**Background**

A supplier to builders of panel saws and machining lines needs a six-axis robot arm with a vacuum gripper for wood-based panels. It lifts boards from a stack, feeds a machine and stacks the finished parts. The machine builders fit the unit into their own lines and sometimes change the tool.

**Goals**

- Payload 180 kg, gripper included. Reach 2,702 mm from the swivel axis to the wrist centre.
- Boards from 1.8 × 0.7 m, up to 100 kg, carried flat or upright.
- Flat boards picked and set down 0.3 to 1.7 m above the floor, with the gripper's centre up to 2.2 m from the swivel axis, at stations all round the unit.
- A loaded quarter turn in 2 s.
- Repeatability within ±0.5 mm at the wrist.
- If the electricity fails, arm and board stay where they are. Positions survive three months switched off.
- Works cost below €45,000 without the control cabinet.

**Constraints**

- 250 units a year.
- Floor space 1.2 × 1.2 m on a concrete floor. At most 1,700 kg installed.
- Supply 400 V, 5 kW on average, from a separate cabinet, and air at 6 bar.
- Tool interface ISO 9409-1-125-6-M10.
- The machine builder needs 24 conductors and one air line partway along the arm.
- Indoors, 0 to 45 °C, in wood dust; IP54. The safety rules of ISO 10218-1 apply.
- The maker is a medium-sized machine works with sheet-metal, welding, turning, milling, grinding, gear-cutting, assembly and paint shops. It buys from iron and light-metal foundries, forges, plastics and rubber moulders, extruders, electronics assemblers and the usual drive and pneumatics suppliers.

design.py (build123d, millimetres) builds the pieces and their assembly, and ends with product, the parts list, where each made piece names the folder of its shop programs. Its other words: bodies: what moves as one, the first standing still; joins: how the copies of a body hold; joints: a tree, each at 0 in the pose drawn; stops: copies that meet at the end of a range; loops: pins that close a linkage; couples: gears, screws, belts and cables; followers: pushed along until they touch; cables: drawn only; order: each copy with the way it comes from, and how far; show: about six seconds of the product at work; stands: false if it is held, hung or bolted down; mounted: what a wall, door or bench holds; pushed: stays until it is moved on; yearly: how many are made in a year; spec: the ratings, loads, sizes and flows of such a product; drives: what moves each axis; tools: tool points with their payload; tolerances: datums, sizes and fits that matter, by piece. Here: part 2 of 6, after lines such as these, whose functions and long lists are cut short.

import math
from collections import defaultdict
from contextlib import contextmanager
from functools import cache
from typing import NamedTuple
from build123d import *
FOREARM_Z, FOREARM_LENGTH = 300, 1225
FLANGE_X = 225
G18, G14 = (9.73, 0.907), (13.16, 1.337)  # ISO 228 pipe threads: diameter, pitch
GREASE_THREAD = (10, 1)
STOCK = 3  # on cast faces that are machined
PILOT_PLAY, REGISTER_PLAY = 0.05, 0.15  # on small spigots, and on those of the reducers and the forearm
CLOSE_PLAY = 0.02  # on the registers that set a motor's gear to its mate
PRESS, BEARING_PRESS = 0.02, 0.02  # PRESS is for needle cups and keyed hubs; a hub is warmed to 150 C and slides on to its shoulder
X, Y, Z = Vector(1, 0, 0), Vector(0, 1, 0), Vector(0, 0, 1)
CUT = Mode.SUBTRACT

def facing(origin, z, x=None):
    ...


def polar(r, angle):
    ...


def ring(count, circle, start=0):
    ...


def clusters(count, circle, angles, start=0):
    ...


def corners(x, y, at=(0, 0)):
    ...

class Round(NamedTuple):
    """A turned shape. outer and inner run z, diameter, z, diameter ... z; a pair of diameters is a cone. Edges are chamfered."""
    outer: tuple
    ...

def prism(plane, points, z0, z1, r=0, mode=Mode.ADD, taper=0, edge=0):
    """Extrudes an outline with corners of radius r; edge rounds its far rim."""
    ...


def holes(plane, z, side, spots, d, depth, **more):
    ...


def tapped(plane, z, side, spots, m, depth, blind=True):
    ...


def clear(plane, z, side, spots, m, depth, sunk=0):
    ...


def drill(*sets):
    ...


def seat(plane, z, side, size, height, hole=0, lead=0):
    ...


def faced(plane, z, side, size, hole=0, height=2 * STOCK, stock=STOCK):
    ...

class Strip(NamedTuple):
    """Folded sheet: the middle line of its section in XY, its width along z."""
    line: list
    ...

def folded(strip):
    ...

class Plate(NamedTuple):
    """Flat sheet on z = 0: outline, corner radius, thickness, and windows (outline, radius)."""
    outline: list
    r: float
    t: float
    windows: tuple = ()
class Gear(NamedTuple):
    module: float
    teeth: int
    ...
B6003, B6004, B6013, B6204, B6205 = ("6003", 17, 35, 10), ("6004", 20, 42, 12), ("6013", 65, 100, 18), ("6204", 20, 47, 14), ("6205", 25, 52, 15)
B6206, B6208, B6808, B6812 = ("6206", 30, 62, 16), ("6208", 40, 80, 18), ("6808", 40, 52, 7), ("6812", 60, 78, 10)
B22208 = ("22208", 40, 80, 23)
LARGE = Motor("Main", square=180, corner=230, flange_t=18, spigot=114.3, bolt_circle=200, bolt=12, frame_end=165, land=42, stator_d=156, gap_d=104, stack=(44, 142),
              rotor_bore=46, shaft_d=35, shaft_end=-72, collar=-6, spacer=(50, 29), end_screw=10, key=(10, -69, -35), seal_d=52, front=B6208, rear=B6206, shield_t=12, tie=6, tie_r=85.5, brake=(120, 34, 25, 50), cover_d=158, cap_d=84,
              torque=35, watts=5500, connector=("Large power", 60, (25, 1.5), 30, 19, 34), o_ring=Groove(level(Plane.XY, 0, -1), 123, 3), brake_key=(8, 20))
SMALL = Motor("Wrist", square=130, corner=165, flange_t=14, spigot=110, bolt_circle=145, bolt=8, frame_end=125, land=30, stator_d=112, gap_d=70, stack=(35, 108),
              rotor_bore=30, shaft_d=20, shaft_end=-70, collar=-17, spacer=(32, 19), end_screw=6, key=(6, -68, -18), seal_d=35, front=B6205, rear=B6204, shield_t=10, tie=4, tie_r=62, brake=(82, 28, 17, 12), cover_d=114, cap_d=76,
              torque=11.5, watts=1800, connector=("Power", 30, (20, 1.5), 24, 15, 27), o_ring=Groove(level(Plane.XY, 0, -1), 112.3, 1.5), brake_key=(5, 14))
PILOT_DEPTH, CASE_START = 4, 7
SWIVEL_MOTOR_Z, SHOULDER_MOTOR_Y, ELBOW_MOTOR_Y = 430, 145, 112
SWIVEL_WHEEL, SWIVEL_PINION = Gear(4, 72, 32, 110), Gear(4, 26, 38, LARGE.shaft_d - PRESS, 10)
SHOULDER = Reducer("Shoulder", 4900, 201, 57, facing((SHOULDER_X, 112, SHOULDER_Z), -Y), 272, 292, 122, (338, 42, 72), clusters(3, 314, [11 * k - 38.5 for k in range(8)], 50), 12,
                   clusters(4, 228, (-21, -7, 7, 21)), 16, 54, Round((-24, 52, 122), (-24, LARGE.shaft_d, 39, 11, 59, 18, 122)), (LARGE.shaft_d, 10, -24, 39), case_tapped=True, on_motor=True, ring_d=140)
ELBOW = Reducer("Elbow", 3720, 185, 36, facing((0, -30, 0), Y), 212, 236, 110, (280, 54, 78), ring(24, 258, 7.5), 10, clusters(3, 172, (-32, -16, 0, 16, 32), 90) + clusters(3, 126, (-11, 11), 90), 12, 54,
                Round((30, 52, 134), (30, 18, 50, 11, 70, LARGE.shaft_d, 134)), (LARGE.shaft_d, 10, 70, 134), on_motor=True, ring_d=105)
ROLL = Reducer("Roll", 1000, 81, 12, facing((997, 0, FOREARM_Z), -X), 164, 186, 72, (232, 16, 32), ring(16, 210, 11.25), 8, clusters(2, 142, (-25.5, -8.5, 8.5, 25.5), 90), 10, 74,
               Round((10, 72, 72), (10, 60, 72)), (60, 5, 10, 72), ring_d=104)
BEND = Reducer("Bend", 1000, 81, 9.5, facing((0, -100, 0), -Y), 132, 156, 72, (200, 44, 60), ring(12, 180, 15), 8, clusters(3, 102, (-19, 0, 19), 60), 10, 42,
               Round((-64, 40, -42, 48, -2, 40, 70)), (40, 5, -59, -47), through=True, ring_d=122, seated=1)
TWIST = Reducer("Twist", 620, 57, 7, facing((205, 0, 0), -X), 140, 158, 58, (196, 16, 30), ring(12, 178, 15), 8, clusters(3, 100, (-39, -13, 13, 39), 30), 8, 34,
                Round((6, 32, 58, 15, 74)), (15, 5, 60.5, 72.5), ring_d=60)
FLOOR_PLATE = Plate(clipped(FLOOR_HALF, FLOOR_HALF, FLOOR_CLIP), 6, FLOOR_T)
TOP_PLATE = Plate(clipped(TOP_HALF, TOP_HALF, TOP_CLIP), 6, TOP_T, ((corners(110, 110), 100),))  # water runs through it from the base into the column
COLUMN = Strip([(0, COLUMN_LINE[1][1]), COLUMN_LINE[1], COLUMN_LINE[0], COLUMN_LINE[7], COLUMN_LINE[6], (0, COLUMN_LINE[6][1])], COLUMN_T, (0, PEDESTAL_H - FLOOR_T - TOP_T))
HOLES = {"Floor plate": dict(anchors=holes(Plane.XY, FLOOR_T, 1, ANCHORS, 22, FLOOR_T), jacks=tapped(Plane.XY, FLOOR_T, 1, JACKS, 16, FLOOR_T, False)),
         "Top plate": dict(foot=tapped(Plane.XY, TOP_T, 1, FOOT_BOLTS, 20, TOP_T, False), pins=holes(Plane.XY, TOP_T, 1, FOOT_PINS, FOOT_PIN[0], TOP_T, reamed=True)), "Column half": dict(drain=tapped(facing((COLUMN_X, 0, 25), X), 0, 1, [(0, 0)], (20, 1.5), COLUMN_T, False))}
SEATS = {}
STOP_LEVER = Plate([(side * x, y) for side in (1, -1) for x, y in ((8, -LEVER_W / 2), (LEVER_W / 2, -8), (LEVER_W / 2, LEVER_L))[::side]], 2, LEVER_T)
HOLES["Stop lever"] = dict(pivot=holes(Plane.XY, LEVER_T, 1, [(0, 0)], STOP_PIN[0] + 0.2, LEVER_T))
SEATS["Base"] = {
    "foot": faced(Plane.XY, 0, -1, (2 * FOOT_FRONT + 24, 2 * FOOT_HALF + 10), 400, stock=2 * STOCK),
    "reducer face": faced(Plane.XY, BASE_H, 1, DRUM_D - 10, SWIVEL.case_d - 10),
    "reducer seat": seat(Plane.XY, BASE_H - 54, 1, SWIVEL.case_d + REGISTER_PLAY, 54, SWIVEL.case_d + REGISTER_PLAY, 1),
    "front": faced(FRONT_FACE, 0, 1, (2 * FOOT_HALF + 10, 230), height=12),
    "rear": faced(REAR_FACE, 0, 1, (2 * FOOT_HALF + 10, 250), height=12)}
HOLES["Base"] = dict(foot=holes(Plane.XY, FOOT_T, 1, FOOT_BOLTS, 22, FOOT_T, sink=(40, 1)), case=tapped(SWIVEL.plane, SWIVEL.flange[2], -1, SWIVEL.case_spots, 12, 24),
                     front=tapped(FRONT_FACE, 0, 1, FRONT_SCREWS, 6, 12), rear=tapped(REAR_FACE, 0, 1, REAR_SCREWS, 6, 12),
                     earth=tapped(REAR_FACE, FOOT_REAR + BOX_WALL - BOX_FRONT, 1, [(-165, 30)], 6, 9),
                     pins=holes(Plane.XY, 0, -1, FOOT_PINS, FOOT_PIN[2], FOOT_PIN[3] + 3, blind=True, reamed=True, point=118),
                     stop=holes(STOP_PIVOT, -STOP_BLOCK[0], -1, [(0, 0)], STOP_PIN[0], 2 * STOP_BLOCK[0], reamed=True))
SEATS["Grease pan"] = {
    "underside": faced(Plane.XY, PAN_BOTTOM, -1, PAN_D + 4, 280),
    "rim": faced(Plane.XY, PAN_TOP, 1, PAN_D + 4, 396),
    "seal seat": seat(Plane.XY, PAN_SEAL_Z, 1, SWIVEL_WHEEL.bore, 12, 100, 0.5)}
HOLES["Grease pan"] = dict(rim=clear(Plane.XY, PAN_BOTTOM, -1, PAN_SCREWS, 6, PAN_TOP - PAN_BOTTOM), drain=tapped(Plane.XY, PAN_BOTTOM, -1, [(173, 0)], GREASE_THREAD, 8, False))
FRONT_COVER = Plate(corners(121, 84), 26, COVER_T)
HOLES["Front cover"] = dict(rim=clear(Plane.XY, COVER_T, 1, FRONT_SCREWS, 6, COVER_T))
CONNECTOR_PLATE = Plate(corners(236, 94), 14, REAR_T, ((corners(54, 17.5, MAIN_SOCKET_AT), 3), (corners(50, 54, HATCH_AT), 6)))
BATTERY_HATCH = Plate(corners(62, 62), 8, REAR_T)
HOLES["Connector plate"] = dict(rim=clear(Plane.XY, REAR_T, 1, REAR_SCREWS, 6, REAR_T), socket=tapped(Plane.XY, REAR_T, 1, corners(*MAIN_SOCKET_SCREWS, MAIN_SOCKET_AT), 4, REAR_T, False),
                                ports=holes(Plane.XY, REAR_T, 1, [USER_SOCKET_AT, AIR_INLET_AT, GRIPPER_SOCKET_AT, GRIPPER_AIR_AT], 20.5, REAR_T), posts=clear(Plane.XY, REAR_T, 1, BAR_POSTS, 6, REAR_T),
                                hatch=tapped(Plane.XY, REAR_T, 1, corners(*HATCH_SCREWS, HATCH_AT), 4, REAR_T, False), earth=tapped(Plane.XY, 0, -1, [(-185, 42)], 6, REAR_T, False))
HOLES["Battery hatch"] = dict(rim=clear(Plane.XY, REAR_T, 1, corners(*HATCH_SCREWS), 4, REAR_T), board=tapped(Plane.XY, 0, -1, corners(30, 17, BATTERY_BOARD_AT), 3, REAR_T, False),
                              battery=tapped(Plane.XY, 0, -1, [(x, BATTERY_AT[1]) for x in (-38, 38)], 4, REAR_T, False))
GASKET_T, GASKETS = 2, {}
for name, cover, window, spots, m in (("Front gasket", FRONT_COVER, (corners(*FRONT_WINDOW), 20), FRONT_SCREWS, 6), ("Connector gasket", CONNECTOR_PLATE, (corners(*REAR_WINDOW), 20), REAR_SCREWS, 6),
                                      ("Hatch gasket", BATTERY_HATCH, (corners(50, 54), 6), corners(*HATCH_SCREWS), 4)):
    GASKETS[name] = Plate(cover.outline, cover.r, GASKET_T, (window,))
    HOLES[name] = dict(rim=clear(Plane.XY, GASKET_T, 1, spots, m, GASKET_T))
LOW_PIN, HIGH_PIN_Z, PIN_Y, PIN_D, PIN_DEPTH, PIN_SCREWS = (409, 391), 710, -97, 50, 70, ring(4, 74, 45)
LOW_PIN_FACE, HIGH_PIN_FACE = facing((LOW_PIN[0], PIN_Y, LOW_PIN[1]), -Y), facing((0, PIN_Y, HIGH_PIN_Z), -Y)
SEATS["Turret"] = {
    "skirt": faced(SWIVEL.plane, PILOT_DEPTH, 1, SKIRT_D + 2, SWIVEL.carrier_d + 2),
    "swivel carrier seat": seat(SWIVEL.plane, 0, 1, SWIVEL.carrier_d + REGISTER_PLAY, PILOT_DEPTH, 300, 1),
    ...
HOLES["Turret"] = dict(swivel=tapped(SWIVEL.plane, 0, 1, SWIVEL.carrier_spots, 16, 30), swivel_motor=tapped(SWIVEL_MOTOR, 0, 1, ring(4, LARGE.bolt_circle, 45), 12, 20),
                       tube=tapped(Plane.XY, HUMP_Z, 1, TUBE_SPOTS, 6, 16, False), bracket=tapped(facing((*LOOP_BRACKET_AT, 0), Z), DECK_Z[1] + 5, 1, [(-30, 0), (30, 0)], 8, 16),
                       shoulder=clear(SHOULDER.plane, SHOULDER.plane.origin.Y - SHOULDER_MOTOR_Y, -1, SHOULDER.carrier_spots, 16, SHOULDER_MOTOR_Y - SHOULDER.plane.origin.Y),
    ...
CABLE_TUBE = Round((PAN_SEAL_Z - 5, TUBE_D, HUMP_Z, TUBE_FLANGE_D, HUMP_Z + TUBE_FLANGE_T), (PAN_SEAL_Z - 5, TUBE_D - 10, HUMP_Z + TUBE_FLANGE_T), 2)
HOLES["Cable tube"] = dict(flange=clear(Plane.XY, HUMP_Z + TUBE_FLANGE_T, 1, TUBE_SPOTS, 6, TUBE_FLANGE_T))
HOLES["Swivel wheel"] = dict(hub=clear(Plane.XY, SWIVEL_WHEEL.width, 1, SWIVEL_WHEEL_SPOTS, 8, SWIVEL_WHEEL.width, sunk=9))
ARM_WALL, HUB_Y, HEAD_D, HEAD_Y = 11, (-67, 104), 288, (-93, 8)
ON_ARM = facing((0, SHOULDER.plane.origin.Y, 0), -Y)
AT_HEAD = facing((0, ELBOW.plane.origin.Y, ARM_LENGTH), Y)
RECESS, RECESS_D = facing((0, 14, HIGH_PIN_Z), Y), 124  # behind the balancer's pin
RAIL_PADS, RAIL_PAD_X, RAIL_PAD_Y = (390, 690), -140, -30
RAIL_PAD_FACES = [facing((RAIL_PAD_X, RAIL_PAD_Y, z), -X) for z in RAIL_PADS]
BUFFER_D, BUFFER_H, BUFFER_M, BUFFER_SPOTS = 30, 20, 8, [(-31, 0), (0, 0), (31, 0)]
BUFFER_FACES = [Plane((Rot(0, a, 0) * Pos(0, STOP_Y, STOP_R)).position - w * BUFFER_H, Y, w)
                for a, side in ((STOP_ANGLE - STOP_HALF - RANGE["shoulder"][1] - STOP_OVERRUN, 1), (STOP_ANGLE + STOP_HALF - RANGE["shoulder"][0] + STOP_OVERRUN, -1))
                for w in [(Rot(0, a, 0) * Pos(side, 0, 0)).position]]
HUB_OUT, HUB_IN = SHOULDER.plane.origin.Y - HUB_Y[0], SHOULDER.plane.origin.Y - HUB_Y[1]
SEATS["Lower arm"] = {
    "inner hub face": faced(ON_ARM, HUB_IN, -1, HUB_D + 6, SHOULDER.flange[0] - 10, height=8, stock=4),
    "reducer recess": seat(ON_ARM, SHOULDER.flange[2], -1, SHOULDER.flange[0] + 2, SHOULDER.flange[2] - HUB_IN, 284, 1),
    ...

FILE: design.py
HOLES["Lower arm"] = dict(shoulder=clear(ON_ARM, HUB_OUT, 1, SHOULDER.case_spots, 12, HUB_OUT - SHOULDER.flange[2], sunk=17),
                          elbow=clear(AT_HEAD, HEAD_Y[0] - AT_HEAD.origin.Y, -1, ELBOW.carrier_spots, 12, AT_HEAD.origin.Y - HEAD_Y[0], sunk=15),
                          grease=tapped(ON_ARM, HUB_OUT, 1, [(0, -90), (-70, 60)], GREASE_THREAD, 20, False), recess=tapped(RECESS, 0, 1, [(0, 36), (0, -36), (36, 0)], 8, 14, False),
                          pin=tapped(HIGH_PIN_FACE, 0, 1, PIN_SCREWS, 6, 13), outlet=tapped(AT_HEAD, HEAD_Y[0] - AT_HEAD.origin.Y, -1, [(0, 0)], GREASE_THREAD, 11, False),
                          **{f"pad {k + 1}": tapped(f, 0, 1, [(-18, 0), (18, 0)], 8, 18) for k, f in enumerate(RAIL_PAD_FACES)},
                          **{f"buffer {k + 1}": tapped(f, 0, 1, BUFFER_SPOTS, BUFFER_M, 15) for k, f in enumerate(BUFFER_FACES)})

# ---------------------------------------------------------------- balancer
EYE_D, EYE_Z, EYE_BEARING_Z, EYE_SPOTS_6 = 130, (10, 80), 34, ring(6, 110, 30)
BALANCER_Z, CYLINDER_D, CYLINDER_END, ROD_D, ROD_END, GUARD_D, GUARD_END = sum(EYE_Z) / 2, 84, 600, 40, 590, 92, 470
BEARING_END = EYE_BEARING_Z + B22208[3]
PIN_PRESS, PIN_FLANGE = 0.08, (92, 5)  # the pins are shrunk in, and screwed down by their flanges
BALANCER_PIN = Round((-PIN_DEPTH, PIN_D + PIN_PRESS, 0, *PIN_FLANGE, 50, EYE_BEARING_Z, B22208[1], BEARING_END - 0.5), edge=1)
EYE_CAP = Round((BEARING_END + 0.2, B22208[2] - 2 * PILOT_PLAY, EYE_Z[1], EYE_D, EYE_Z[1] + 8), (BEARING_END + 0.2, 72, EYE_Z[1]), 1)
HOLES["Balancer pin"] = dict(end=tapped(Plane.XY, BEARING_END - 0.5, 1, [(0, 0)], 12, 25), flange=clear(Plane.XY, PIN_FLANGE[1], 1, PIN_SCREWS, 6, PIN_FLANGE[1]))
HOLES["Eye cap"] = dict(rim=clear(Plane.XY, EYE_Z[1] + 8, 1, EYE_SPOTS_6, 6, 8))
EYE_THREADS = tapped(Plane.XY, EYE_Z[1], 1, EYE_SPOTS_6, 6, 14)

# ---------------------------------------------------------------- elbow housing, wrist drives, forearm
FOREARM_AXIS = facing((0, 0, FOREARM_Z), X)
ELBOW_D, ELBOW_Y, ELBOW_CUP_D, ELBOW_WALL, ELBOW_EDGES = 360, 12, 320, 12, (20, 14)  # edges: right and left
ELBOW_MOTOR = facing((0, ELBOW_MOTOR_Y, 0), Y, Z)
DRUM_PRINTS = (90, 180, 270)  # core prints, and ways out for the sand, from the drum's hollow into the reducer's recess
BOX_REAR, BOX_FACE, PLATE_T, ROLL_BEARING_X, WEB_END, PAD_Z = 135, 290, 15, 200, 232, 464
BOX_ROWS = [(BOX_REAR + 5, -140, 165, -140, 140, (1.7, 5, 5, 4), 0), (195, -145, 156, -144, 144, (1.85, 3.4, 3.4, 3), 0), (250, -150, 151, -149, 149, (2, 2.2, 2.2, 2.2), 0), (BOX_FACE + STOCK, -147, 147, -147, 147, 2, 0)]
BOX_STEPS = [(205, 138, 96), (176, 182, 48), (164, 198, -2)]  # the bosses round the left wrist motor: front, side and top
ELBOW_OUTLINE = [(256, 346, 26), (182, 160, 100), 480, (0, 0, ELBOW_D / 2), (120, 166, -20), (166, 346, 26)]
ELBOW_X = (-200, -40, 120, 220, 300)
ELBOW_SIDE = [(-200, 112, 144, 180, 196, 204), (-20, 114, 148, 190, 205, 210), (130, 114, 154, 208, 224, 226), (260, 96, 132, 176, 190, 194), (390, 36, 56, 92, 100, 102)]
WRIST_WHEELS = dict(roll=Gear(2, 60, 16, 62 - PRESS, 5), bend=Gear(2, 60, 16, 36 - PRESS, 5), twist=Gear(2, 60, 16, B6003[1] - PRESS, 5))
HOLES.update({f"{axis.title()} wheel": dict(puller=holes(Plane.XY, g.width, 1, ring(2, 88, 90), 9, g.width)) for axis, g in WRIST_WHEELS.items()})
WRIST_PINION, WRIST_MOTOR_R = Gear(2, 40, 16, SMALL.shaft_d - PRESS, SMALL.key[0]), 100
WHEEL_X, WRIST_MOTOR_ANGLE = dict(roll=175, bend=156, twist=137), dict(roll=0, bend=135, twist=225)
WRIST_MOTOR_SPOTS = [polar(WRIST_MOTOR_R, a) for a in WRIST_MOTOR_ANGLE.values()]
PLATE_OUTLINE = [(212, -50), (212, 0), (192, 0), (192, 50), (150, 50), (150, 98), (96, 98), (30, 143), (-143, 143), (-143, -143), (176, -143), (176, -50)]
PLATE_CORNER, BOX_FLANGE_T, WRIST_SOCKETS = 8, 13, (15, 180, 180)  # the way that each wrist motor's sockets look
PLATE_SCREWS, PLATE_DOWELS = [(-128, 0), (20, 122), (2, -130), (168, 36), (150, -96)], [(62, 100), (100, -116)]
FOREARM_SCREWS, FOREARM_FLANGE_D, FOREARM_FLANGE_T, FOREARM_PILOT = clusters(4, 250, (-26, -13, 0, 13, 26), 45), 280, 20, 200
PAD_FACE, PAD_SCREWS, POST_D = Plane.XY.offset(PAD_Z), [(268, 86), (268, -52), (170, -52)], 32
SIDE_PAD, SIDE_SCREWS = facing((178, -150, 262), -Y), [(-18, 0), (18, 0)]
TAB_FACE, TAB_HALF, TAB_SCREWS = facing((196, 232, 134), Y), (46, 98), [(0, 82), (0, -82)]
GEAR_ROOM_SHELL = [(-200, -120), (24, -120), (170, -50), (260, -50), (260, 200), (-200, 200)]  # the neck's hollow follows the gear room's sloping floor
PLATE_BOSS_D, PLATE_BOSS_H = 22, 30  # round the motor plate's screw and dowel that lie under that floor
PINION_ROOM_D = (112, 96)  # the roll pinion's room narrows toward the front, with the wall outside it
STRUT_ANGLE, STRUT_R, STRUT_HALF, STRUT_Y = 36, (130, 335), 23, (72, 108)  # a strut in the neck, from the drum's hub to the forearm's flange, feeds the drum as it freezes
STRUT_WAY = facing((0, 0, 0), (Rot(0, -STRUT_ANGLE, 0) * Pos(X)).position, Y)
SADDLE_X, SADDLE_Z, SADDLE_R = (92, 164), 122, 35  # the neck's rear wall holds the forearm up; from the right wall to the strut it is twice as thick
SADDLE_WEB = (55, 215)  # a web joins that wall to the strut: its height over the strut's middle, and its end
NECK_WAY = facing((0, 140, 114), X)  # the user's lines go into the neck from the motor's cup
SEATS["Elbow housing"] = {
    "rim": faced(ELBOW.plane, ELBOW_Y - ELBOW.plane.origin.Y, -1, ELBOW_CUP_D + 4, ELBOW.flange[0] - 4, height=4),
    "reducer recess": seat(ELBOW.plane, ELBOW.flange[2], -1, ELBOW.flange[0] + 6, ELBOW.flange[2] + ELBOW.plane.origin.Y - ELBOW_Y, 226),
    "reducer seat": seat(ELBOW.plane, ELBOW.flange[2] + 14, -1, ELBOW.case_d + CLOSE_PLAY, 14, ELBOW.case_d - 8, 1),
    "motor face": faced(ELBOW_MOTOR, 0, 1, LARGE.corner + 14, 104),
    "motor seat": seat(ELBOW_MOTOR, -30, 1, LARGE.spigot, 30, LARGE.spigot, 1),
    "tab pad": faced(TAB_FACE, 0, 1, (2 * TAB_HALF[0] + 8, 2 * TAB_HALF[1] + 8)),
    "gear box face": faced(facing((0, 35, FOREARM_Z), X), BOX_REAR, -1, (364, 290), height=4),
    "retainer face": seat(FOREARM_AXIS, ROLL_BEARING_X, -1, 134, 2, 88),
    "bearing seat": seat(FOREARM_AXIS, ROLL_BEARING_X + B6013[3], -1, B6013[2] - BEARING_PRESS, B6013[3], 88, 1),
    "forearm face": faced(FOREARM_AXIS, BOX_FACE, 1, 310, 180, stock=2 * STOCK),
    "forearm seat": seat(FOREARM_AXIS, BOX_FACE - 8, 1, FOREARM_PILOT + REGISTER_PLAY, 8, 186, 1),
    "side pad": faced(SIDE_PAD, 0, 1, 72),
    "top pad": faced(facing((219, 17, PAD_Z), Z), 0, 1, (140, 180))}
HOLES["Elbow housing"] = dict(case=tapped(ELBOW.plane, ELBOW.flange[2], -1, ELBOW.case_spots, 10, 24), motor=tapped(ELBOW_MOTOR, 0, 1, ring(4, LARGE.bolt_circle, 45), 12, 28, False),
                              plate=tapped(FOREARM_AXIS, BOX_REAR, -1, PLATE_SCREWS, 8, 20), forearm=tapped(FOREARM_AXIS, BOX_FACE, 1, FOREARM_SCREWS, 10, 24),
                              pad=tapped(PAD_FACE, 0, 1, PAD_SCREWS, 8, 18), side=tapped(SIDE_PAD, 0, 1, SIDE_SCREWS, 6, 14),
                              tab=tapped(TAB_FACE, 0, 1, TAB_SCREWS, 6, 12), dowels=holes(FOREARM_AXIS, BOX_REAR, -1, PLATE_DOWELS, 8, 14, blind=True, reamed=True),
                              grease=tapped(ELBOW_MOTOR, 0, 1, ring(4, 208, 90)[:3], GREASE_THREAD, 28, False)._replace(sink=(18, 7)),
                              retainer=tapped(FOREARM_AXIS, ROLL_BEARING_X, -1, ring(4, 112, 22.5), 6, 12),
                              clamping=tapped(FOREARM_AXIS, WEB_END, 1, ring(8, 160), GREASE_THREAD, WEB_END - ROLL_BEARING_X + 2, False))  # plugged after machining
PLATE_BEARING_Z, PLATE_FLOOR = PLATE_T - B6003[3], 3  # the twist shaft's rear bearing floats, clear of the floor
PLATE_BEARING_SEAT = seat(Plane.XY, PLATE_FLOOR, 1, B6003[2], PLATE_T - PLATE_FLOOR, lead=0.5)
HOLES["Motor plate"] = dict(rim=clear(Plane.XY, 0, -1, PLATE_SCREWS, 8, PLATE_T, sunk=8.5), dowels=holes(Plane.XY, 0, -1, PLATE_DOWELS, 8.1, PLATE_T),
                            motors=tapped(Plane.XY, 0, -1, [(x + u, y + v) for (x, y), turn in zip(WRIST_MOTOR_SPOTS, WRIST_SOCKETS) for u, v in ring(4, SMALL.bolt_circle, turn + 45)], 8, PLATE_T, False),
                            grease=tapped(Plane.XY, 0, -1, [(15, 88), (15, -88)], GREASE_THREAD, PLATE_T, False))
BELL_D, BELL_END, TUBE_ROOT_D, TUBE_MID_D, FOREARM_WALL = 232, ROLL.plane.origin.X - ROLL.flange[2], 176, 162, 10
FOREARM_OUTSIDE = [(0, BOX_FACE - 10), (FOREARM_PILOT / 2 + STOCK, BOX_FACE - 8), (FOREARM_PILOT / 2 + STOCK + 0.5, BOX_FACE - STOCK - 0.5), (FOREARM_FLANGE_D / 2 + 2, BOX_FACE - 2), (FOREARM_FLANGE_D / 2 + 2, BOX_FACE + FOREARM_FLANGE_T + 1.5),
                   (104, BOX_FACE + FOREARM_FLANGE_T + 2.5), (95, 316), (90, 324), (TUBE_ROOT_D / 2, 336), (TUBE_ROOT_D / 2, 520), (TUBE_MID_D / 2, 545), (TUBE_MID_D / 2, 835), (84, 853), (93, 870), (106, 888),
                   (113, 902), (BELL_D / 2, 918), (BELL_D / 2, BELL_END + 2), (0, BELL_END + 4)]
CARRIER_X, CARRIER_T, CARRIER_SCREWS, LEDGE_D = BELL_END - 68, 14, ring(6, 168, 30), 148  # the wall behind the roll reducer's grease room, and its ledge
FOREARM_INSIDE = [(TUBE_ROOT_D / 2 - FOREARM_WALL, BOX_FACE - 20), (TUBE_ROOT_D / 2 - FOREARM_WALL, 515), (TUBE_MID_D / 2 - FOREARM_WALL, 545), (TUBE_MID_D / 2 - FOREARM_WALL, 838), (LEDGE_D / 2, 856),
                  (LEDGE_D / 2, CARRIER_X + STOCK), (ROLL.case_d / 2 - STOCK, CARRIER_X + STOCK), (ROLL.case_d / 2 - STOCK, BELL_END + 20)]
FOREARM_FLANGE = Round((BOX_FACE - 6, FOREARM_PILOT, BOX_FACE, FOREARM_FLANGE_D, BOX_FACE + FOREARM_FLANGE_T))
BELL_SEAT, SCREW_LAND_D = (ROLL.case_d + REGISTER_PLAY, BELL_END - CARRIER_X), 222
ROOT_PAD, ROOT_PAD_SIZE = facing((0, 96, 368), Y), (30, 56)
ROLL_SEAL = (B6013[1], 85, 10)
SEAL_CARRIER = Round((CARRIER_X, BELL_SEAT[0] - PILOT_PLAY, CARRIER_X + CARRIER_T), (CARRIER_X, 76, CARRIER_X + 3, ROLL_SEAL[1], CARRIER_X + CARRIER_T))
HOLES["Seal carrier"] = dict(rim=clear(Plane.XY, CARRIER_X + CARRIER_T, 1, CARRIER_SCREWS, 6, CARRIER_T))
HOLES["Forearm"] = dict(flange=clear(Plane.XY, BOX_FACE + FOREARM_FLANGE_T, 1, FOREARM_SCREWS, 10, FOREARM_FLANGE_T), bell=tapped(Plane.XY, BELL_END, 1, ROLL.case_spots, 8, 20),
                        ledge=tapped(Plane.XY, CARRIER_X, 1, CARRIER_SCREWS, 6, 13),
                        **{port: tapped(facing((0, 0, CARRIER_X + 23), Y * side), BELL_D / 2, 1, [(0, 0)], GREASE_THREAD, 26, False) for port, side in (("inlet", -1), ("outlet", 1))})
# The nested shafts, along the forearm
# The bend shaft is located in the wrist's neck and the twist shaft on the bend shaft's front end, so the forearm's growth with heat moves no bevel gear; their rear bearings float.
NECK_BEARING_X, INNER_BEARING_X = -138, WHEEL_X["roll"] + 17  # the 6808 lies past the roll wheel's fit
INNER_WAY, INNER_SEAT = B6808[2] + 0.5, B6808[2] - BEARING_PRESS / 2
END_PLAY = 2  # of the roll shaft in its reducer, and of the 6808 on the bend shaft
ROLL_SHAFT = Round((WHEEL_X["roll"], 62, WHEEL_X["roll"] + 16, B6013[1], BELL_END - 40 - END_PLAY, 60 - PILOT_PLAY, BELL_END + 15),
                   (WHEEL_X["roll"], INNER_WAY, INNER_BEARING_X - 2, (INNER_WAY, INNER_SEAT), INNER_BEARING_X, INNER_SEAT, INNER_BEARING_X + B6808[3], 49, BELL_END + 15))


class Mitre(NamedTuple):
    """A straight bevel gear; lengths run from its apex. Under the toe its bore narrows to mouth as far as step."""
    pitch_r: float
    toe: float
    hub: float
    end: float
    bore: float
    teeth: int
    mouth: float = 0
    step: float = 0


BIG_MITRE, SMALL_MITRE, MITRE_SHIM = Mitre(36, 27, 60, 56, 40, 24, 36, 35), Mitre(22, 15, 30, 30, 15, 22), 2
NEEDLE, NEEDLE_SPAN, THRUST_BEARING = (20, 26, 12), 60, (20, 35, 4)
NEEDLE_SEAT = NEEDLE[1] - PRESS
TWIST_SHOULDERS = WHEEL_X["twist"] + WRIST_WHEELS["twist"].width, FOREARM_LENGTH - SMALL_MITRE.end
BEND_SHAFT_X, TWIST_SHAFT_X = (WHEEL_X["bend"], TWIST_SHOULDERS[1] - MITRE_SHIM - THRUST_BEARING[2]), (BOX_REAR - B6003[3], FOREARM_LENGTH - SMALL_MITRE.toe)
BEND_SHAFT = Round((BEND_SHAFT_X[0], 36, BEND_SHAFT_X[0] + WRIST_WHEELS["bend"].width, B6808[1], INNER_BEARING_X + 12, 44, FOREARM_LENGTH + NECK_BEARING_X, B6208[1], BEND_SHAFT_X[1]),
                   (BEND_SHAFT_X[0], 24, BEND_SHAFT_X[1] - NEEDLE_SPAN, NEEDLE_SEAT, BEND_SHAFT_X[1]))
BEARING_SPACER = Round((BEND_SHAFT.outer[2], B6808[1] + 4, INNER_BEARING_X - END_PLAY), (BEND_SHAFT.outer[2], B6808[1] + 0.2, INNER_BEARING_X - END_PLAY), 0.3)  # it keeps the 6808 in its seat
# The twist shaft is longer than the lathe takes, so its hardened front end is a piece of its own, pressed in and pinned
STUB_X, STUB_SPIGOT, STUB_PRESS, STUB_PIN = BEND_SHAFT_X[1] - NEEDLE_SPAN - 19, (14, 25), 0.03, (4, 16)
TWIST_SHAFT = Round((TWIST_SHAFT_X[0], B6003[1], TWIST_SHOULDERS[0], NEEDLE[0], STUB_X), (STUB_X - STUB_SPIGOT[1] - 2, STUB_SPIGOT[0], STUB_X))
TWIST_STUB = Round((STUB_X - STUB_SPIGOT[1], STUB_SPIGOT[0] + STUB_PRESS, STUB_X, NEEDLE[0], TWIST_SHOULDERS[1], SMALL_MITRE.bore, TWIST_SHAFT_X[1]), edge=0.3)
STUB_PIN_HOLE = holes(facing((0, 0, STUB_X - 12), Y), NEEDLE[0] / 2, 1, [(0, 0)], STUB_PIN[0], NEEDLE[0], reamed=True)
HOLES["Twist shaft"], HOLES["Twist stub"] = dict(pin=STUB_PIN_HOLE), dict(pin=STUB_PIN_HOLE)
# Diameter, width, from, length. The tubes' walls take no deeper key than 5 x 5; there the hubs' fits carry three times the peak torque, and the roll reducer's slip fit has a long key.
KEYSEATS = {name: [(d, width, z, z + length) for d, width, z, length in seats] for name, seats in {
    "Roll shaft": [(62, 5, WHEEL_X["roll"] + 2, 12), (60, 5, BELL_END - 37, 50)],
    "Bend shaft": [(36, 5, WHEEL_X["bend"] + 2, 12), (BIG_MITRE.bore, 5, BEND_SHAFT_X[1] - 17, 12)],
    "Twist shaft": [(B6003[1], 5, WHEEL_X["twist"] + 2, 12)],
    "Twist stub": [(SMALL_MITRE.bore, 5, TWIST_SHAFT_X[1] - 13.5, 12)],
    "Cross shaft": [(SMALL_MITRE.bore, 5, SMALL_MITRE.toe + 1.5, 12), (B6004[1], 6, 87, 14)]}.items()}

# ---------------------------------------------------------------- wrist: the origin is the wrist centre
ALONG_X, ALONG_Y = facing((0, 0, 0), X), facing((0, 0, 0), Y)
AT_ROLL = facing((ROLL.plane.origin.X - FOREARM_LENGTH, 0, 0), -X)
WRIST_FLANGE_D, WRIST_FLANGE_T, NECK_D, BARREL_D, BARREL_Y, SLOPE = 190, 56, 100, 104, 62, ((-175, 50), (-229, 95))
SLEEVE_D, LEDGE_T, DOG_SCREW_Y, DOG_SCREW_D = 60, 20, 49, 5.5
SLEEVE_BORE = SLEEVE_D + CLOSE_PLAY
FORK_SEAL = (SLEEVE_D, 72, 8)  # it closes the running gap at the left cheek, outside the 6812
# The spacers lead the thrust of the large bevel pinion through its bearing into the roll reducer's carrier
PINION_SPACER = Round((NECK_BEARING_X + B6208[3], 48, -BIG_MITRE.end - MITRE_SHIM), (NECK_BEARING_X + B6208[3], B6208[1] + 0.2, -BIG_MITRE.end - MITRE_SHIM))
NECK_SPACER = Round((AT_ROLL.origin.X + 0.1, B6208[2] - 0.1, NECK_BEARING_X), (AT_ROLL.origin.X + 0.1, 72, NECK_BEARING_X))
SEATS["Wrist body"] = {
    "rear face": faced(AT_ROLL, PILOT_DEPTH, 1, WRIST_FLANGE_D + 8, 150),
    "roll carrier seat": seat(AT_ROLL, 0, 1, ROLL.carrier_d + REGISTER_PLAY, PILOT_DEPTH, 82, 1),
    "bearing seat": seat(ALONG_X, NECK_BEARING_X + B6208[3], -1, B6208[2] - BEARING_PRESS, B6208[3] + 4, 72, 0.5),
    "hub face": faced(BEND.plane, PILOT_DEPTH, 1, 156, stock=2 * STOCK),
    "bend carrier seat": seat(BEND.plane, 0, 1, BEND.carrier_d + REGISTER_PLAY, PILOT_DEPTH, 78, 1),
    "barrel face": faced(ALONG_Y, BARREL_Y, 1, BARREL_D + 8, 50),
    "sleeve seat": seat(ALONG_Y, BARREL_Y - 28, 1, SLEEVE_BORE, 28, SLEEVE_BORE, 1),
    **{f"{word} ledge": faced(facing((AT_ROLL.origin.X + LEDGE_T, 0, side * 75), X), 0, 1, (84, 42), height=WRIST_FLANGE_T) for word, side in (("upper", 1), ("lower", -1))}}
HOLES["Wrist body"] = dict(roll=clear(AT_ROLL, -LEDGE_T, -1, ROLL.carrier_spots, 10, LEDGE_T), bend=tapped(BEND.plane, 0, 1, BEND.carrier_spots, 10, 19),
                           sleeve=tapped(Plane.XY, BARREL_D / 2, 1, [(0, DOG_SCREW_Y)], 8, (BARREL_D - SLEEVE_D) / 2 + 1, False), outlet=tapped(Plane.XY, BARREL_D / 2, 1, [(0, 0)], GREASE_THREAD, 15, False))
FORK_Y, RIGHT_CHEEK_D, RIGHT_CHEEK_Y, LEFT_CHEEK_Y, POCKET_Y = (-106, 64), 256, -172, 104, 82
TWIST_GEAR, TWIST_GEAR_Y, IDLER, IDLER_PIN = Gear(2, 29, 15, 20 - PRESS, 6), 87, Gear(2, 29, 15, NEEDLE_SEAT), (NEEDLE[0], 45)
IDLER_AXIS, SECOND_AXIS = (facing((k * TWIST_GEAR.module * TWIST_GEAR.teeth, 0, 0), Y) for k in (1, 2))
NOSE_D, NOSE_END, WEDGE_X, WEDGE_ANGLE = 196, TWIST.plane.origin.X - TWIST.flange[2], 70, 50
POCKET_D, CAP_SPOTS, IDLER_FOOT, IDLER_PRESS = 68, ring(12, 234, 15), 68.5, 0.03
IDLER_BORE = seat(Plane(origin=IDLER_AXIS.origin), 10, -1, IDLER_PIN[0] + CLOSE_PLAY, 10, lead=0.5)  # the gear cover carries the pin's other end
SLEEVE_START, SLEEVE_END, SLEEVE_SEAT, SLEEVE_SCREWS = 32, 86, B6004[2] - BEARING_PRESS, [(0, 40.5), (0, -40.5)]
WEDGE_WAY = (Rot(0, -WEDGE_ANGLE, 0) * Pos(Z)).position
WEDGE_FACE = facing(SECOND_AXIS.origin + WEDGE_WAY * WEDGE_WAY.dot(Vector(WEDGE_X + 6, 0, 7.2) - SECOND_AXIS.origin), WEDGE_WAY, Y)
GEAR_COVER_OUTLINE = [(-80, -36), (-40, -79), (50, -82), (140, -64), (172, -30), (172, 30), (140, 64), (50, 82), (-40, 79), (-80, 36)]
GEAR_COVER_SCREWS = [(x, side * z) for side in (1, -1) for x, z in ((-68, 28), (-30, 69), (50, 71), (134, 53))] + [(161, 0)]
SEATS["Tilting housing"] = {
    "right cheek": faced(BEND.plane, BEND.plane.origin.Y - RIGHT_CHEEK_Y, 1, RIGHT_CHEEK_D + 8, 190, stock=2 * STOCK),
    "reducer recess": seat(BEND.plane, BEND.flange[1], 1, BEND.flange[0] + 4, BEND.plane.origin.Y - RIGHT_CHEEK_Y - BEND.flange[1], 146, 1),
    "bend reducer seat": seat(BEND.plane, 5, 1, BEND.case_d + REGISTER_PLAY, BEND.flange[1] - 5, BEND.case_d + REGISTER_PLAY, 1),
    "left cheek": faced(facing((46, 0, 0), Y), LEFT_CHEEK_Y, 1, (266, 180)),
    "first gear pocket": seat(ALONG_Y, POCKET_Y, 1, B6812[2] + 8, LEFT_CHEEK_Y - POCKET_Y, 64),
    "idler pocket": seat(IDLER_AXIS, POCKET_Y, 1, POCKET_D, LEFT_CHEEK_Y - POCKET_Y),
    "idler seat": seat(IDLER_AXIS, IDLER_FOOT, 1, IDLER_PIN[0] - IDLER_PRESS, POCKET_Y - IDLER_FOOT, lead=0.5),
    "second gear pocket": seat(SECOND_AXIS, POCKET_Y, 1, POCKET_D, LEFT_CHEEK_Y - POCKET_Y, 50),
    **{f"washer pocket {k + 1}": seat(SECOND_AXIS.shift_origin(SECOND_AXIS.from_local_coords(spot)), SLEEVE_END, 1, 21, LEFT_CHEEK_Y - SLEEVE_END) for k, spot in enumerate(SLEEVE_SCREWS)},
    "bearing seat": seat(ALONG_Y, POCKET_Y - B6812[3], 1, B6812[2] - BEARING_PRESS, B6812[3], 64, 0.5),
    "sleeve way": seat(ALONG_Y, FORK_Y[1] - 1, 1, FORK_SEAL[1], POCKET_Y - B6812[3] - FORK_Y[1] + 1, FORK_SEAL[1], 0.5),
    "sleeve seat": seat(SECOND_AXIS, 31, 1, SLEEVE_BORE, POCKET_Y - 31, 50, 1),
    "nose": faced(TWIST.plane, TWIST.flange[2], -1, NOSE_D + 4, 150, height=4),
    "twist reducer seat": seat(TWIST.plane, TWIST.length + 2, -1, TWIST.case_d + REGISTER_PLAY, TWIST.length + 2 - TWIST.flange[2], 50, 1)}
HOLES["Tilting housing"] = dict(bend=tapped(BEND.plane, BEND.flange[1], 1, BEND.case_spots, 8, 20), cap=tapped(BEND.plane, BEND.plane.origin.Y - RIGHT_CHEEK_Y, 1, CAP_SPOTS, 6, 16),
                                cover=tapped(ALONG_Y, LEFT_CHEEK_Y, 1, GEAR_COVER_SCREWS, 6, 14),
                                twist=tapped(TWIST.plane, TWIST.flange[2], -1, TWIST.case_spots, 8, 17), sleeve=tapped(SECOND_AXIS, SLEEVE_END, 1, SLEEVE_SCREWS, 6, 12),
                                outlet=tapped(WEDGE_FACE, 0, 1, [(0, 0)], GREASE_THREAD, 9, False),
                                # Clamping holes, which the covers hide
                                left_fixture=holes(ALONG_Y, LEFT_CHEEK_Y, 1, [(x, side * z) for side in (1, -1) for x, z in ((-41, 41), (10, 57))], 6.6, LEFT_CHEEK_Y - FORK_Y[1]),
                                right_fixture=holes(BEND.plane, BEND.plane.origin.Y - RIGHT_CHEEK_Y, 1, [polar(117, a) for a in (90, 150, 210, 270)], 6.6, FORK_Y[0] - RIGHT_CHEEK_Y))
ROUND_COVER = Round((-3, BEND.flange[0] + 3.9, 0, RIGHT_CHEEK_D, 11, (206, 200), 26, (200, 184), 32), (-3, 192, 22), 1)
HOLES["Round cover"] = dict(rim=clear(Plane.XY, 11, 1, CAP_SPOTS, 6, 11), grease=tapped(Plane.XY, 32, 1, [(0, 0)], GREASE_THREAD, 10, False))
GEAR_COVER_T, GEAR_COVER_RIM, GEAR_COVER_CROWN = 15, 8, [(-56, -24), (-24, -57), (48, -59), (126, -42), (148, -18), (148, 18), (126, 42), (48, 59), (-24, 57), (-56, 24)]
HOLES["Gear cover"] = dict(rim=clear(Plane.XY, GEAR_COVER_RIM, 1, GEAR_COVER_SCREWS, 6, GEAR_COVER_RIM), grease=tapped(Plane.XY, GEAR_COVER_T, 1, [(0, 30), (116, -22)], GREASE_THREAD, GEAR_COVER_T, False))
GEAR_SLEEVE = Round((SLEEVE_START, 54, SLEEVE_START + 3, SLEEVE_D, POCKET_Y, 67, SLEEVE_END), (SLEEVE_START, SLEEVE_SEAT, SLEEVE_START + B6004[3], 37, SLEEVE_END - B6004[3], SLEEVE_SEAT, SLEEVE_END))
HOLES["Gear sleeve"] = dict(dog=holes(facing((0, 0, DOG_SCREW_Y), -Y), SLEEVE_D / 2, 1, [(0, 0)], DOG_SCREW_D + 0.05, 5, blind=True))
CROSS_SHAFT = Round((SMALL_MITRE.toe, SMALL_MITRE.bore, SMALL_MITRE.end + 0.5, 20, SLEEVE_START + B6004[3], 24, SLEEVE_END - B6004[3], 20, TWIST_GEAR_Y + TWIST_GEAR.width))
FLANGE_PLUG = tapped(Plane.XY, -8, 1, [(0, 0)], (20, 1.5), 12, False)  # the twist reducer is greased through the flange's middle
TOOL_SPIGOT, TOOL_BORE, TOOL_STEP = 160, 80, 8  # ISO 9409-1-125-6-M10: 160 h8 and 80 H7
TOOL_FLANGE = Round((-26, 204, -TOOL_STEP, TOOL_SPIGOT, 0), (-26, TWIST.carrier_d + REGISTER_PLAY, TWIST.plane.origin.X - FLANGE_X, FLANGE_PLUG.core(), -TOOL_STEP, TOOL_BORE, 0), 1)
TOOL_SCREWS, TOOL_DOWEL = ring(6, 125, 30), [(62.5, 0)]
HOLES["Tool flange"] = dict(carrier=clear(Plane.XY, 0, 1, [(x, -y) for x, y in TWIST.carrier_spots], 8, 20, sunk=9), tool=tapped(Plane.XY, 0, 1, TOOL_SCREWS, 10, 20, False),
                            dowel=holes(Plane.XY, 0, 1, TOOL_DOWEL, 10, 12, blind=True, reamed=True), plug=FLANGE_PLUG)

# ---------------------------------------------------------------- harness and hose supports
HOSE_D, HOSE_BORE, RING_D, RING_W, RING_H, RING_SCREWS, CUFF_END = 80, 66, 132, 44, 74, [(-52, 0), (52, 0)], 46
HARNESS_D, CLAMP_SCREWS, GUARD_SCREWS, GUARD_GAP = 52, [(-36, 0), (36, 0)], [(-36, 34), (36, 34)], 65
RAIL_X, RAIL_Y, RAIL_T, RAIL_Z, RAIL_CLAMP_Z, RAIL_RING_Z, RAIL_SCREWS = -44, -326, 4, (266, 880), (345, 750), (292, 850), (-44, 44)  # RAIL_Y is the inner face
ON_RAIL = facing((RAIL_X, RAIL_Y, 0), Y, -X)
HARNESS_RAIL = Strip([(RAIL_X - 64, RAIL_Y - RAIL_T / 2), (RAIL_X + 70, RAIL_Y - RAIL_T / 2), (RAIL_X + 70, RAIL_Y + 26)], RAIL_T, RAIL_Z)
HOLES["Harness rail"] = dict(standoffs=clear(ON_RAIL, 0, 1, [(x, z) for z in RAIL_PADS for x in RAIL_SCREWS], 6, RAIL_T), clamps=clear(ON_RAIL, 0, 1, [(x, z) for z in RAIL_CLAMP_Z for x, _ in CLAMP_SCREWS], 6, RAIL_T),
                             rings=clear(ON_RAIL, 0, 1, [(x, z) for z in RAIL_RING_Z for x, _ in RING_SCREWS], 8, RAIL_T),
                             guard=clear(ON_RAIL, -RAIL_T, -1, [(x, RAIL_CLAMP_Z[1] + z) for x, z in GUARD_SCREWS], 6, RAIL_T))

STANDOFF = Strip([(RAIL_PAD_X - 3, RAIL_PAD_Y + 32), (RAIL_PAD_X - 3, RAIL_Y - RAIL_T - 3), (RAIL_X + 58, RAIL_Y - RAIL_T - 3)], 6, (-25, 25))
HOLES["Standoff"] = dict(foot=clear(facing((RAIL_PAD_X, RAIL_PAD_Y, 0), -X), 6, 1, [(-18, 0), (18, 0)], 8, 6), rail=tapped(ON_RAIL, -RAIL_T, 1, [(x, 0) for x in RAIL_SCREWS], 6, 6, False))
# A guard on two spacers stands between the clamped harness and the castings; the small holes take cable ties.
ARM_GUARD, ELBOW_GUARD = Plate([(-48, -40), (50, -40), (50, 88), (-48, 54)], 4, 3), Plate([(-56, -12), (54, -16), (72, 6), (54, 46), (-56, 46)], 4, 3)
for name, ties in (("Arm guard", [(36, 64), (36, -6)]), ("Elbow guard", [(-30, 6), (44, 2), (54, 12)])):
    HOLES[name] = dict(spacers=clear(Plane.XY, 3, 1, GUARD_SCREWS, 6, 3), ties=holes(Plane.XY, 3, 1, ties, 6, 3))
LOOP_BRACKET, LOOP_RING_Z, LOOP_RING_BACK = Strip([(0, 3), (70, 3), (70, 220)], 6, (-55, 135)), 150, 105
HOLES["Loop bracket"] = dict(foot=clear(facing((20, 6, 0), Y, Z), 0, 1, [(-30, 0), (30, 0)], 8, 6), clamp=tapped(facing((67, 0, 0), -X), 0, 1, [(60 + x, 0) for x, _ in CLAMP_SCREWS], 6, 6, False),
                             ring=clear(facing((67, 0, LOOP_RING_BACK), -X), 0, 1, [(LOOP_RING_Z + x, 0) for x, _ in RING_SCREWS], 8, 6))
ELBOW_CLAMP_FACE, HANGER_AT, HANGER_SCREWS = facing((0, -285, 68), Y, -X), 48, (24, 20)
HANGER_OUT, HANGER_BACK, HANGER_RISE = SIDE_PAD.origin.Y - ELBOW_CLAMP_FACE.origin.Y, SIDE_PAD.origin.X - HANGER_AT, SIDE_PAD.origin.Z - ELBOW_CLAMP_FACE.origin.Z
ELBOW_BRACKET = Strip([(-32, 3), (52, 3), (52, HANGER_OUT - 3), (HANGER_BACK + 40, HANGER_OUT - 3)], 6, (-35, 35))
HOLES["Elbow bracket"] = dict(foot=clear(facing((0, 6, 0), Y), 0, 1, SIDE_SCREWS, 6, 6), hanger=tapped(facing((HANGER_BACK, HANGER_OUT, 0), Y), 0, 1, corners(*HANGER_SCREWS), 6, 6, False))
ELBOW_HANGER = Plate([(-50, -24), (48, -24), (48, 130), (0, HANGER_RISE + 35), (-92, HANGER_RISE + 35), (-92, HANGER_RISE - 35), (-50, 112)], 6, 6)
HOLES["Elbow hanger"] = dict(bracket=clear(Plane.XY, 0, -1, corners(*HANGER_SCREWS, (-HANGER_AT, HANGER_RISE)), 6, 6), clamp=tapped(Plane.XY, 6, 1, CLAMP_SCREWS, 6, 6, False), guard=clear(Plane.XY, 0, -1, GUARD_SCREWS, 6, 6))
USER_TAB, TAB_SOCKETS = Plate(corners(*TAB_HALF), TAB_HALF[0] - 2, 4), [(0, z) for z in (-44, 0, 44)]
HOLES["Socket tab"] = dict(rim=clear(Plane.XY, USER_TAB.t, 1, TAB_SCREWS, 6, USER_TAB.t), sockets=holes(Plane.XY, USER_TAB.t, 1, TAB_SOCKETS, 20.5, USER_TAB.t))
# The retractor: z = 0 is the floor of the channel that it lies in, y = 0 its middle
RETRACTOR_HALF, RETRACTOR_L, RETRACTOR_STROKE, SLOT_Z, TRACK_HALF, CAP_L, RING_PAD_Z = 115, 556, 400, (28, 42), 100, 14, 96
HOOD_SECTION = [(12 - RETRACTOR_HALF, 54, 12), 330, (RETRACTOR_HALF - 12, 54, 12), (RETRACTOR_HALF - 6, 0, 6), (6 - RETRACTOR_HALF, 0, 6)]
TOP_RINGS_X, TOP_RING_D, TOP_RING_H, TOP_HOSE_Y, BAIL_W = (40, 520), 156, 66, 5, 48
BAIL_X = TOP_RINGS_X[0] - BAIL_W / 2, TOP_RINGS_X[0] + BAIL_W / 2
CHANNEL_T, CHANNEL_SCREWS, CHANNEL_SCREW_Z = 4, [(x, 0) for x in (260, 355, 470)], 17
RETRACTOR_PLATE = Strip([(side * (RETRACTOR_HALF + CHANNEL_T / 2), z) for side in (-1, 1) for z in (-CHANNEL_T / 2, SLOT_Z[0] - 1)[::side]], CHANNEL_T, (20, RETRACTOR_L))
HOLES["Retractor plate"] = dict(pad=clear(facing((-TOP_HOSE_Y, 0, 0), Y, Z), 0, 1, PAD_SCREWS, 8, CHANNEL_T),
                                **{word: clear(facing((0, CHANNEL_SCREW_Z, 0), X * side, Z), RETRACTOR_HALF + CHANNEL_T, 1, CHANNEL_SCREWS, 6, CHANNEL_T) for word, side in (("left", 1), ("right", -1))})
TOP_HOSE_Z = PAD_Z + CHANNEL_T + RING_PAD_Z + TOP_RING_H
HOSE_WAY = [Vector(-10, TOP_HOSE_Y, TOP_HOSE_Z), Vector(612, TOP_HOSE_Y, TOP_HOSE_Z), Vector(745, 165, 570), Vector(1060, 155, 432)]
HOSE_BEND_R, HOSE_PITCH, HOSE_RIB, HOSE_SLANT, HOSE_END = 130, 12, 4, (HOSE_WAY[2] - HOSE_WAY[1]).normalized(), (HOSE_WAY[3] - HOSE_WAY[2]).normalized()
HOSE_COUPLING_AT, PROTECTOR_AT = HOSE_WAY[1] + HOSE_SLANT * 104, HOSE_WAY[2] + HOSE_END * 82

# ---------------------------------------------------------------- gripper: the origin is the middle of the tool flange, X points to the board
PROFILE, SLOT, SLOT_LIP, SLOT_DEPTH, CORE_D = 40, 8.2, 4.5, 12.2, 6.8  # aluminium profiles of the 40 series, slot 8
ADAPTER_L, CENTRE_T, CENTRE_HALF = 105, 15, 270
RAILS_Y, RAILS_Z, RAILS_BACK = 187, (-858, 842), ADAPTER_L + CENTRE_T
RAILS_FRONT = RAILS_BACK + 2 * PROFILE
BEAMS_Z, BEAM_HALF, BEAM_FRONT = (753, 474, 185, -238, -660), 287, RAILS_FRONT + PROFILE
CUPS_Y, CUP_D_LARGE, CUP_D_SMALL, CUP_LIP, HOLDER = 245, 112, 70, 351, (70, 38, 20)
CUP_SPOTS = [(CUPS_Y, BEAMS_Z[0]), (95, BEAMS_Z[1]), *[(CUPS_Y, z) for z in BEAMS_Z[2:]], *[(-CUPS_Y, z) for z in BEAMS_Z[1:]]]
SMALL_CUP_SPOTS = [(-CUPS_Y, BEAMS_Z[0]), (-CUPS_Y, BEAMS_Z[0] + 82)]
EJECTOR_PLUG, EJECTOR_INLET, EJECTOR_OUTLETS, GLANDS_Y = (18, 38), (-12, 16), (-6, 16), (-40, 5, 50, 95)
EJECTOR, EJECTORS_Y, EJECTOR_COUNT, EJECTOR_SCREWS = (62, 84, 22), -10, (3, 1, 2, 1, 1), [(0, -30), (0, 30)]
ADAPTER = Round((-6, TOOL_BORE - PILOT_PLAY, 0, TOOL_SPIGOT, ADAPTER_L, 50 - 2 * PILOT_PLAY, ADAPTER_L + 8), (-6, 38, ADAPTER_L + 8), 1)
HOLES["Adapter"] = dict(bolts=clear(Plane.XY, ADAPTER_L, 1, TOOL_SCREWS, 10, ADAPTER_L), dowel=holes(Plane.XY, 0, -1, TOOL_DOWEL, 10.2, 14, blind=True),
                        plate_dowel=holes(Plane.XY, ADAPTER_L, 1, TOOL_DOWEL, 10, 16, blind=True, reamed=True))
CENTRE_SCREWS = [(side * RAILS_Y, z) for side in (1, -1) for z in (-240, -80, 80, 240)]
TOOL_RING_AT = (58, -247)
CENTRE_OUTLINE, CENTRE_CORNER, CENTRE_BORE = corners(RAILS_Y + PROFILE / 2, CENTRE_HALF), 6, 50.2
CENTRE_BOSS_D, POCKET_LANES, POCKET_END, POCKET_CORNER, POCKET_DEPTH = 310, ((7, 78), (92, 152)), 228, 11, 7  # the pockets leave a round boss and three ribs each way
HOLES["Centre plate"] = dict(bolts=clear(Plane.XY, CENTRE_T, 1, TOOL_SCREWS, 10, CENTRE_T, sunk=8), rails=clear(Plane.XY, 0, -1, CENTRE_SCREWS, 8, CENTRE_T), dowel=holes(Plane.XY, CENTRE_T, 1, TOOL_DOWEL, 10.3, CENTRE_T),
                             ring=clear(Plane.XY, CENTRE_T, 1, [(TOOL_RING_AT[0] + y, TOOL_RING_AT[1]) for y, _ in RING_SCREWS], 8, CENTRE_T, sunk=9))
END_SCREWS = 15, 35  # in the four corners of each rail
END_PLATE = Plate(corners(RAILS_Y + PROFILE / 2 + 2, PROFILE + 2), 3, 3)
HOLES["End plate"] = dict(rails=clear(Plane.XY, 3, 1, [spot for side in (1, -1) for spot in corners(*END_SCREWS, (side * RAILS_Y, 0))], 5, 3))
HOLES["Rail"] = {f"end {k + 1}": tapped(Plane.XY, z, side, corners(*END_SCREWS[::-1]), 5, 14) for k, (z, side) in enumerate(((0, -1), (RAILS_Z[1] - RAILS_Z[0], 1)))}
EJECTOR_BRACKET, STACK_DROP = Strip([(18, 22), (-40, 22), (-40, -30), (26, -30)], 4, (-44, 44)), 32
HOLES["Ejector bracket"] = dict(beam=clear(facing((0, 24, 0), Y), 0, 1, [(0, -23), (0, 23)], 8, 4), stack=tapped(facing((-5, -STACK_DROP, 0), -Y), 0, 1, EJECTOR_SCREWS, 4, 4, False))
HOLDER_SCREWS = [(-24, 0), (24, 0)]
PORT_FACE = facing((0, -HOLDER[1] / 2, 9), -Y)
HOLES["Cup holder"] = dict(screws=clear(Plane.XY, HOLDER[2], 1, HOLDER_SCREWS, 8, HOLDER[2], sunk=10), cup=tapped(Plane.XY, HOLDER[2], 1, [(0, 0)], G14, 10),
                           port=tapped(PORT_FACE, 0, 1, [(0, 0)], G18, 8), air_way=holes(PORT_FACE, 0, 1, [(0, 0)], 6, HOLDER[1] / 2, blind=True))
CUP_OUTRIGGER, FOAM_OUTRIGGER = (Strip([(-16, 22.5), (17.5, 22.5), (17.5, top)], 5, (-35, 35)) for top in (104, 62))
OUTRIGGER_FOOT = clear(facing((0, 25, 0), Y), 0, 1, [(0, -22), (0, 22)], 8, 5)
FOAM_AT, FOAM_SIZE, FOAM_POST_Y, FOAM_SCREW_Z, FOAM_SCREWS = (268, BEAMS_Z[0] + 173), (72, 78), 252, 47, [(0, -19), (0, 19)]
HOLES["Cup outrigger"] = dict(beam=OUTRIGGER_FOOT, holder=clear(facing((20, SMALL_CUP_SPOTS[1][1] - BEAMS_Z[0], 0), X, Z), 0, 1, HOLDER_SCREWS, 8, 5))
HOLES["Foam outrigger"] = dict(beam=OUTRIGGER_FOOT, unit=clear(facing((20, FOAM_SCREW_Z, 0), X), 0, 1, FOAM_SCREWS, 8, 5))
BOX_STRIPS_Z, VALVE_Z, BOX_STRIP, BOX_SCREWS_Y = (-557, -815), 825, Plate(corners(RAILS_Y + PROFILE / 2, 16), 3, 6), (-45, 105)
HOLES["Box strip"] = dict(rails=clear(Plane.XY, 0, -1, [(-RAILS_Y, 0), (RAILS_Y, 0)], 8, 6), box=clear(Plane.XY, 6, 1, [(y, 0) for y in BOX_SCREWS_Y], 6, 6))
DUCT_Y, DUCT_Z, DUCT_BEAMS = 149, (-845, 730), (1, 4)
CLIPS_Y, CLIP_BEAMS = (-90, 30), (0, 2)


def profile_outline(cells):
    """The section of a slotted profile, cells x 40 by 40, and its voids."""
    half, wide, edge = PROFILE / 2, cells * PROFILE / 2, 2
    slot = [(-SLOT / 2, 0), (-SLOT / 2, SLOT_LIP), (-10.2, SLOT_LIP), (-10.2, 6.5), (-4.6, SLOT_DEPTH), (4.6, SLOT_DEPTH), (10.2, 6.5), (10.2, SLOT_LIP), (SLOT / 2, SLOT_LIP), (SLOT / 2, 0)]
    middles = [PROFILE * k + half - wide for k in range(cells)]
    side = [(edge - wide, -half), *[(m + u, v - half) for m in middles for u, v in slot], (wide - edge, -half), (wide, edge - half), *[(wide - v, u) for u, v in slot], (wide, half - edge)]
    voids = [[(round(m + x, 2), round(y, 2)) for x, y in ring(16, CORE_D)] for m in middles]
    voids += [[(12, -4), (12, 4), (5, 12), (5, 17), (-5, 17), (-5, 12), (-12, 4), (-12, -4), (-5, -12), (-5, -17), (5, -17), (5, -12)]] * (cells > 1)
    return side + [(-x, -y) for x, y in side], voids


PLATES = {"Floor plate": FLOOR_PLATE, "Top plate": TOP_PLATE, "Front cover": FRONT_COVER, "Connector plate": CONNECTOR_PLATE, "Battery hatch": BATTERY_HATCH, "Elbow hanger": ELBOW_HANGER,
          "Arm guard": ARM_GUARD, "Elbow guard": ELBOW_GUARD, "End plate": END_PLATE, "Box strip": BOX_STRIP, "Stop lever": STOP_LEVER, "Socket tab": USER_TAB, **GASKETS}
STRIPS = {"Column half": COLUMN, "Standoff": STANDOFF, "Harness rail": HARNESS_RAIL, "Loop bracket": LOOP_BRACKET, "Elbow bracket": ELBOW_BRACKET, "Retractor plate": RETRACTOR_PLATE,
          "Ejector bracket": EJECTOR_BRACKET, "Cup outrigger": CUP_OUTRIGGER, "Foam outrigger": FOAM_OUTRIGGER}
ROUNDS = {"Cable tube": CABLE_TUBE, "Balancer pin": BALANCER_PIN, "Eye cap": EYE_CAP, "Roll shaft": ROLL_SHAFT, "Bend shaft": BEND_SHAFT, "Twist shaft": TWIST_SHAFT, "Twist stub": TWIST_STUB, "Round cover": ROUND_COVER,
          "Gear sleeve": GEAR_SLEEVE, "Pinion spacer": PINION_SPACER, "Neck spacer": NECK_SPACER, "Bearing spacer": BEARING_SPACER, "Cross shaft": CROSS_SHAFT, "Tool flange": TOOL_FLANGE, "Adapter": ADAPTER, "Seal carrier": SEAL_CARRIER}
GEARS = {"Swivel wheel": SWIVEL_WHEEL, "Swivel pinion": SWIVEL_PINION, "Wrist pinion": WRIST_PINION, "Twist gear": TWIST_GEAR, "Twist idler": IDLER, **{f"{axis.title()} wheel": g for axis, g in WRIST_WHEELS.items()}}


# ================================================================ made pieces
def drill_all(name):
    drill(*HOLES.get(name, {}).values())


def make_plate(name):
    plate = PLATES[name]
    with BuildPart() as part:
        prism(Plane.XY, plate.outline, 0, plate.t, plate.r)
        for outline, r in plate.windows:
            prism(Plane.XY, outline, 0, plate.t, r, CUT)
        drill_all(name)
    return part.part


def make_bracket(name):
    with BuildPart() as part:
        folded(STRIPS[name])
        drill_all(name)
    return part.part
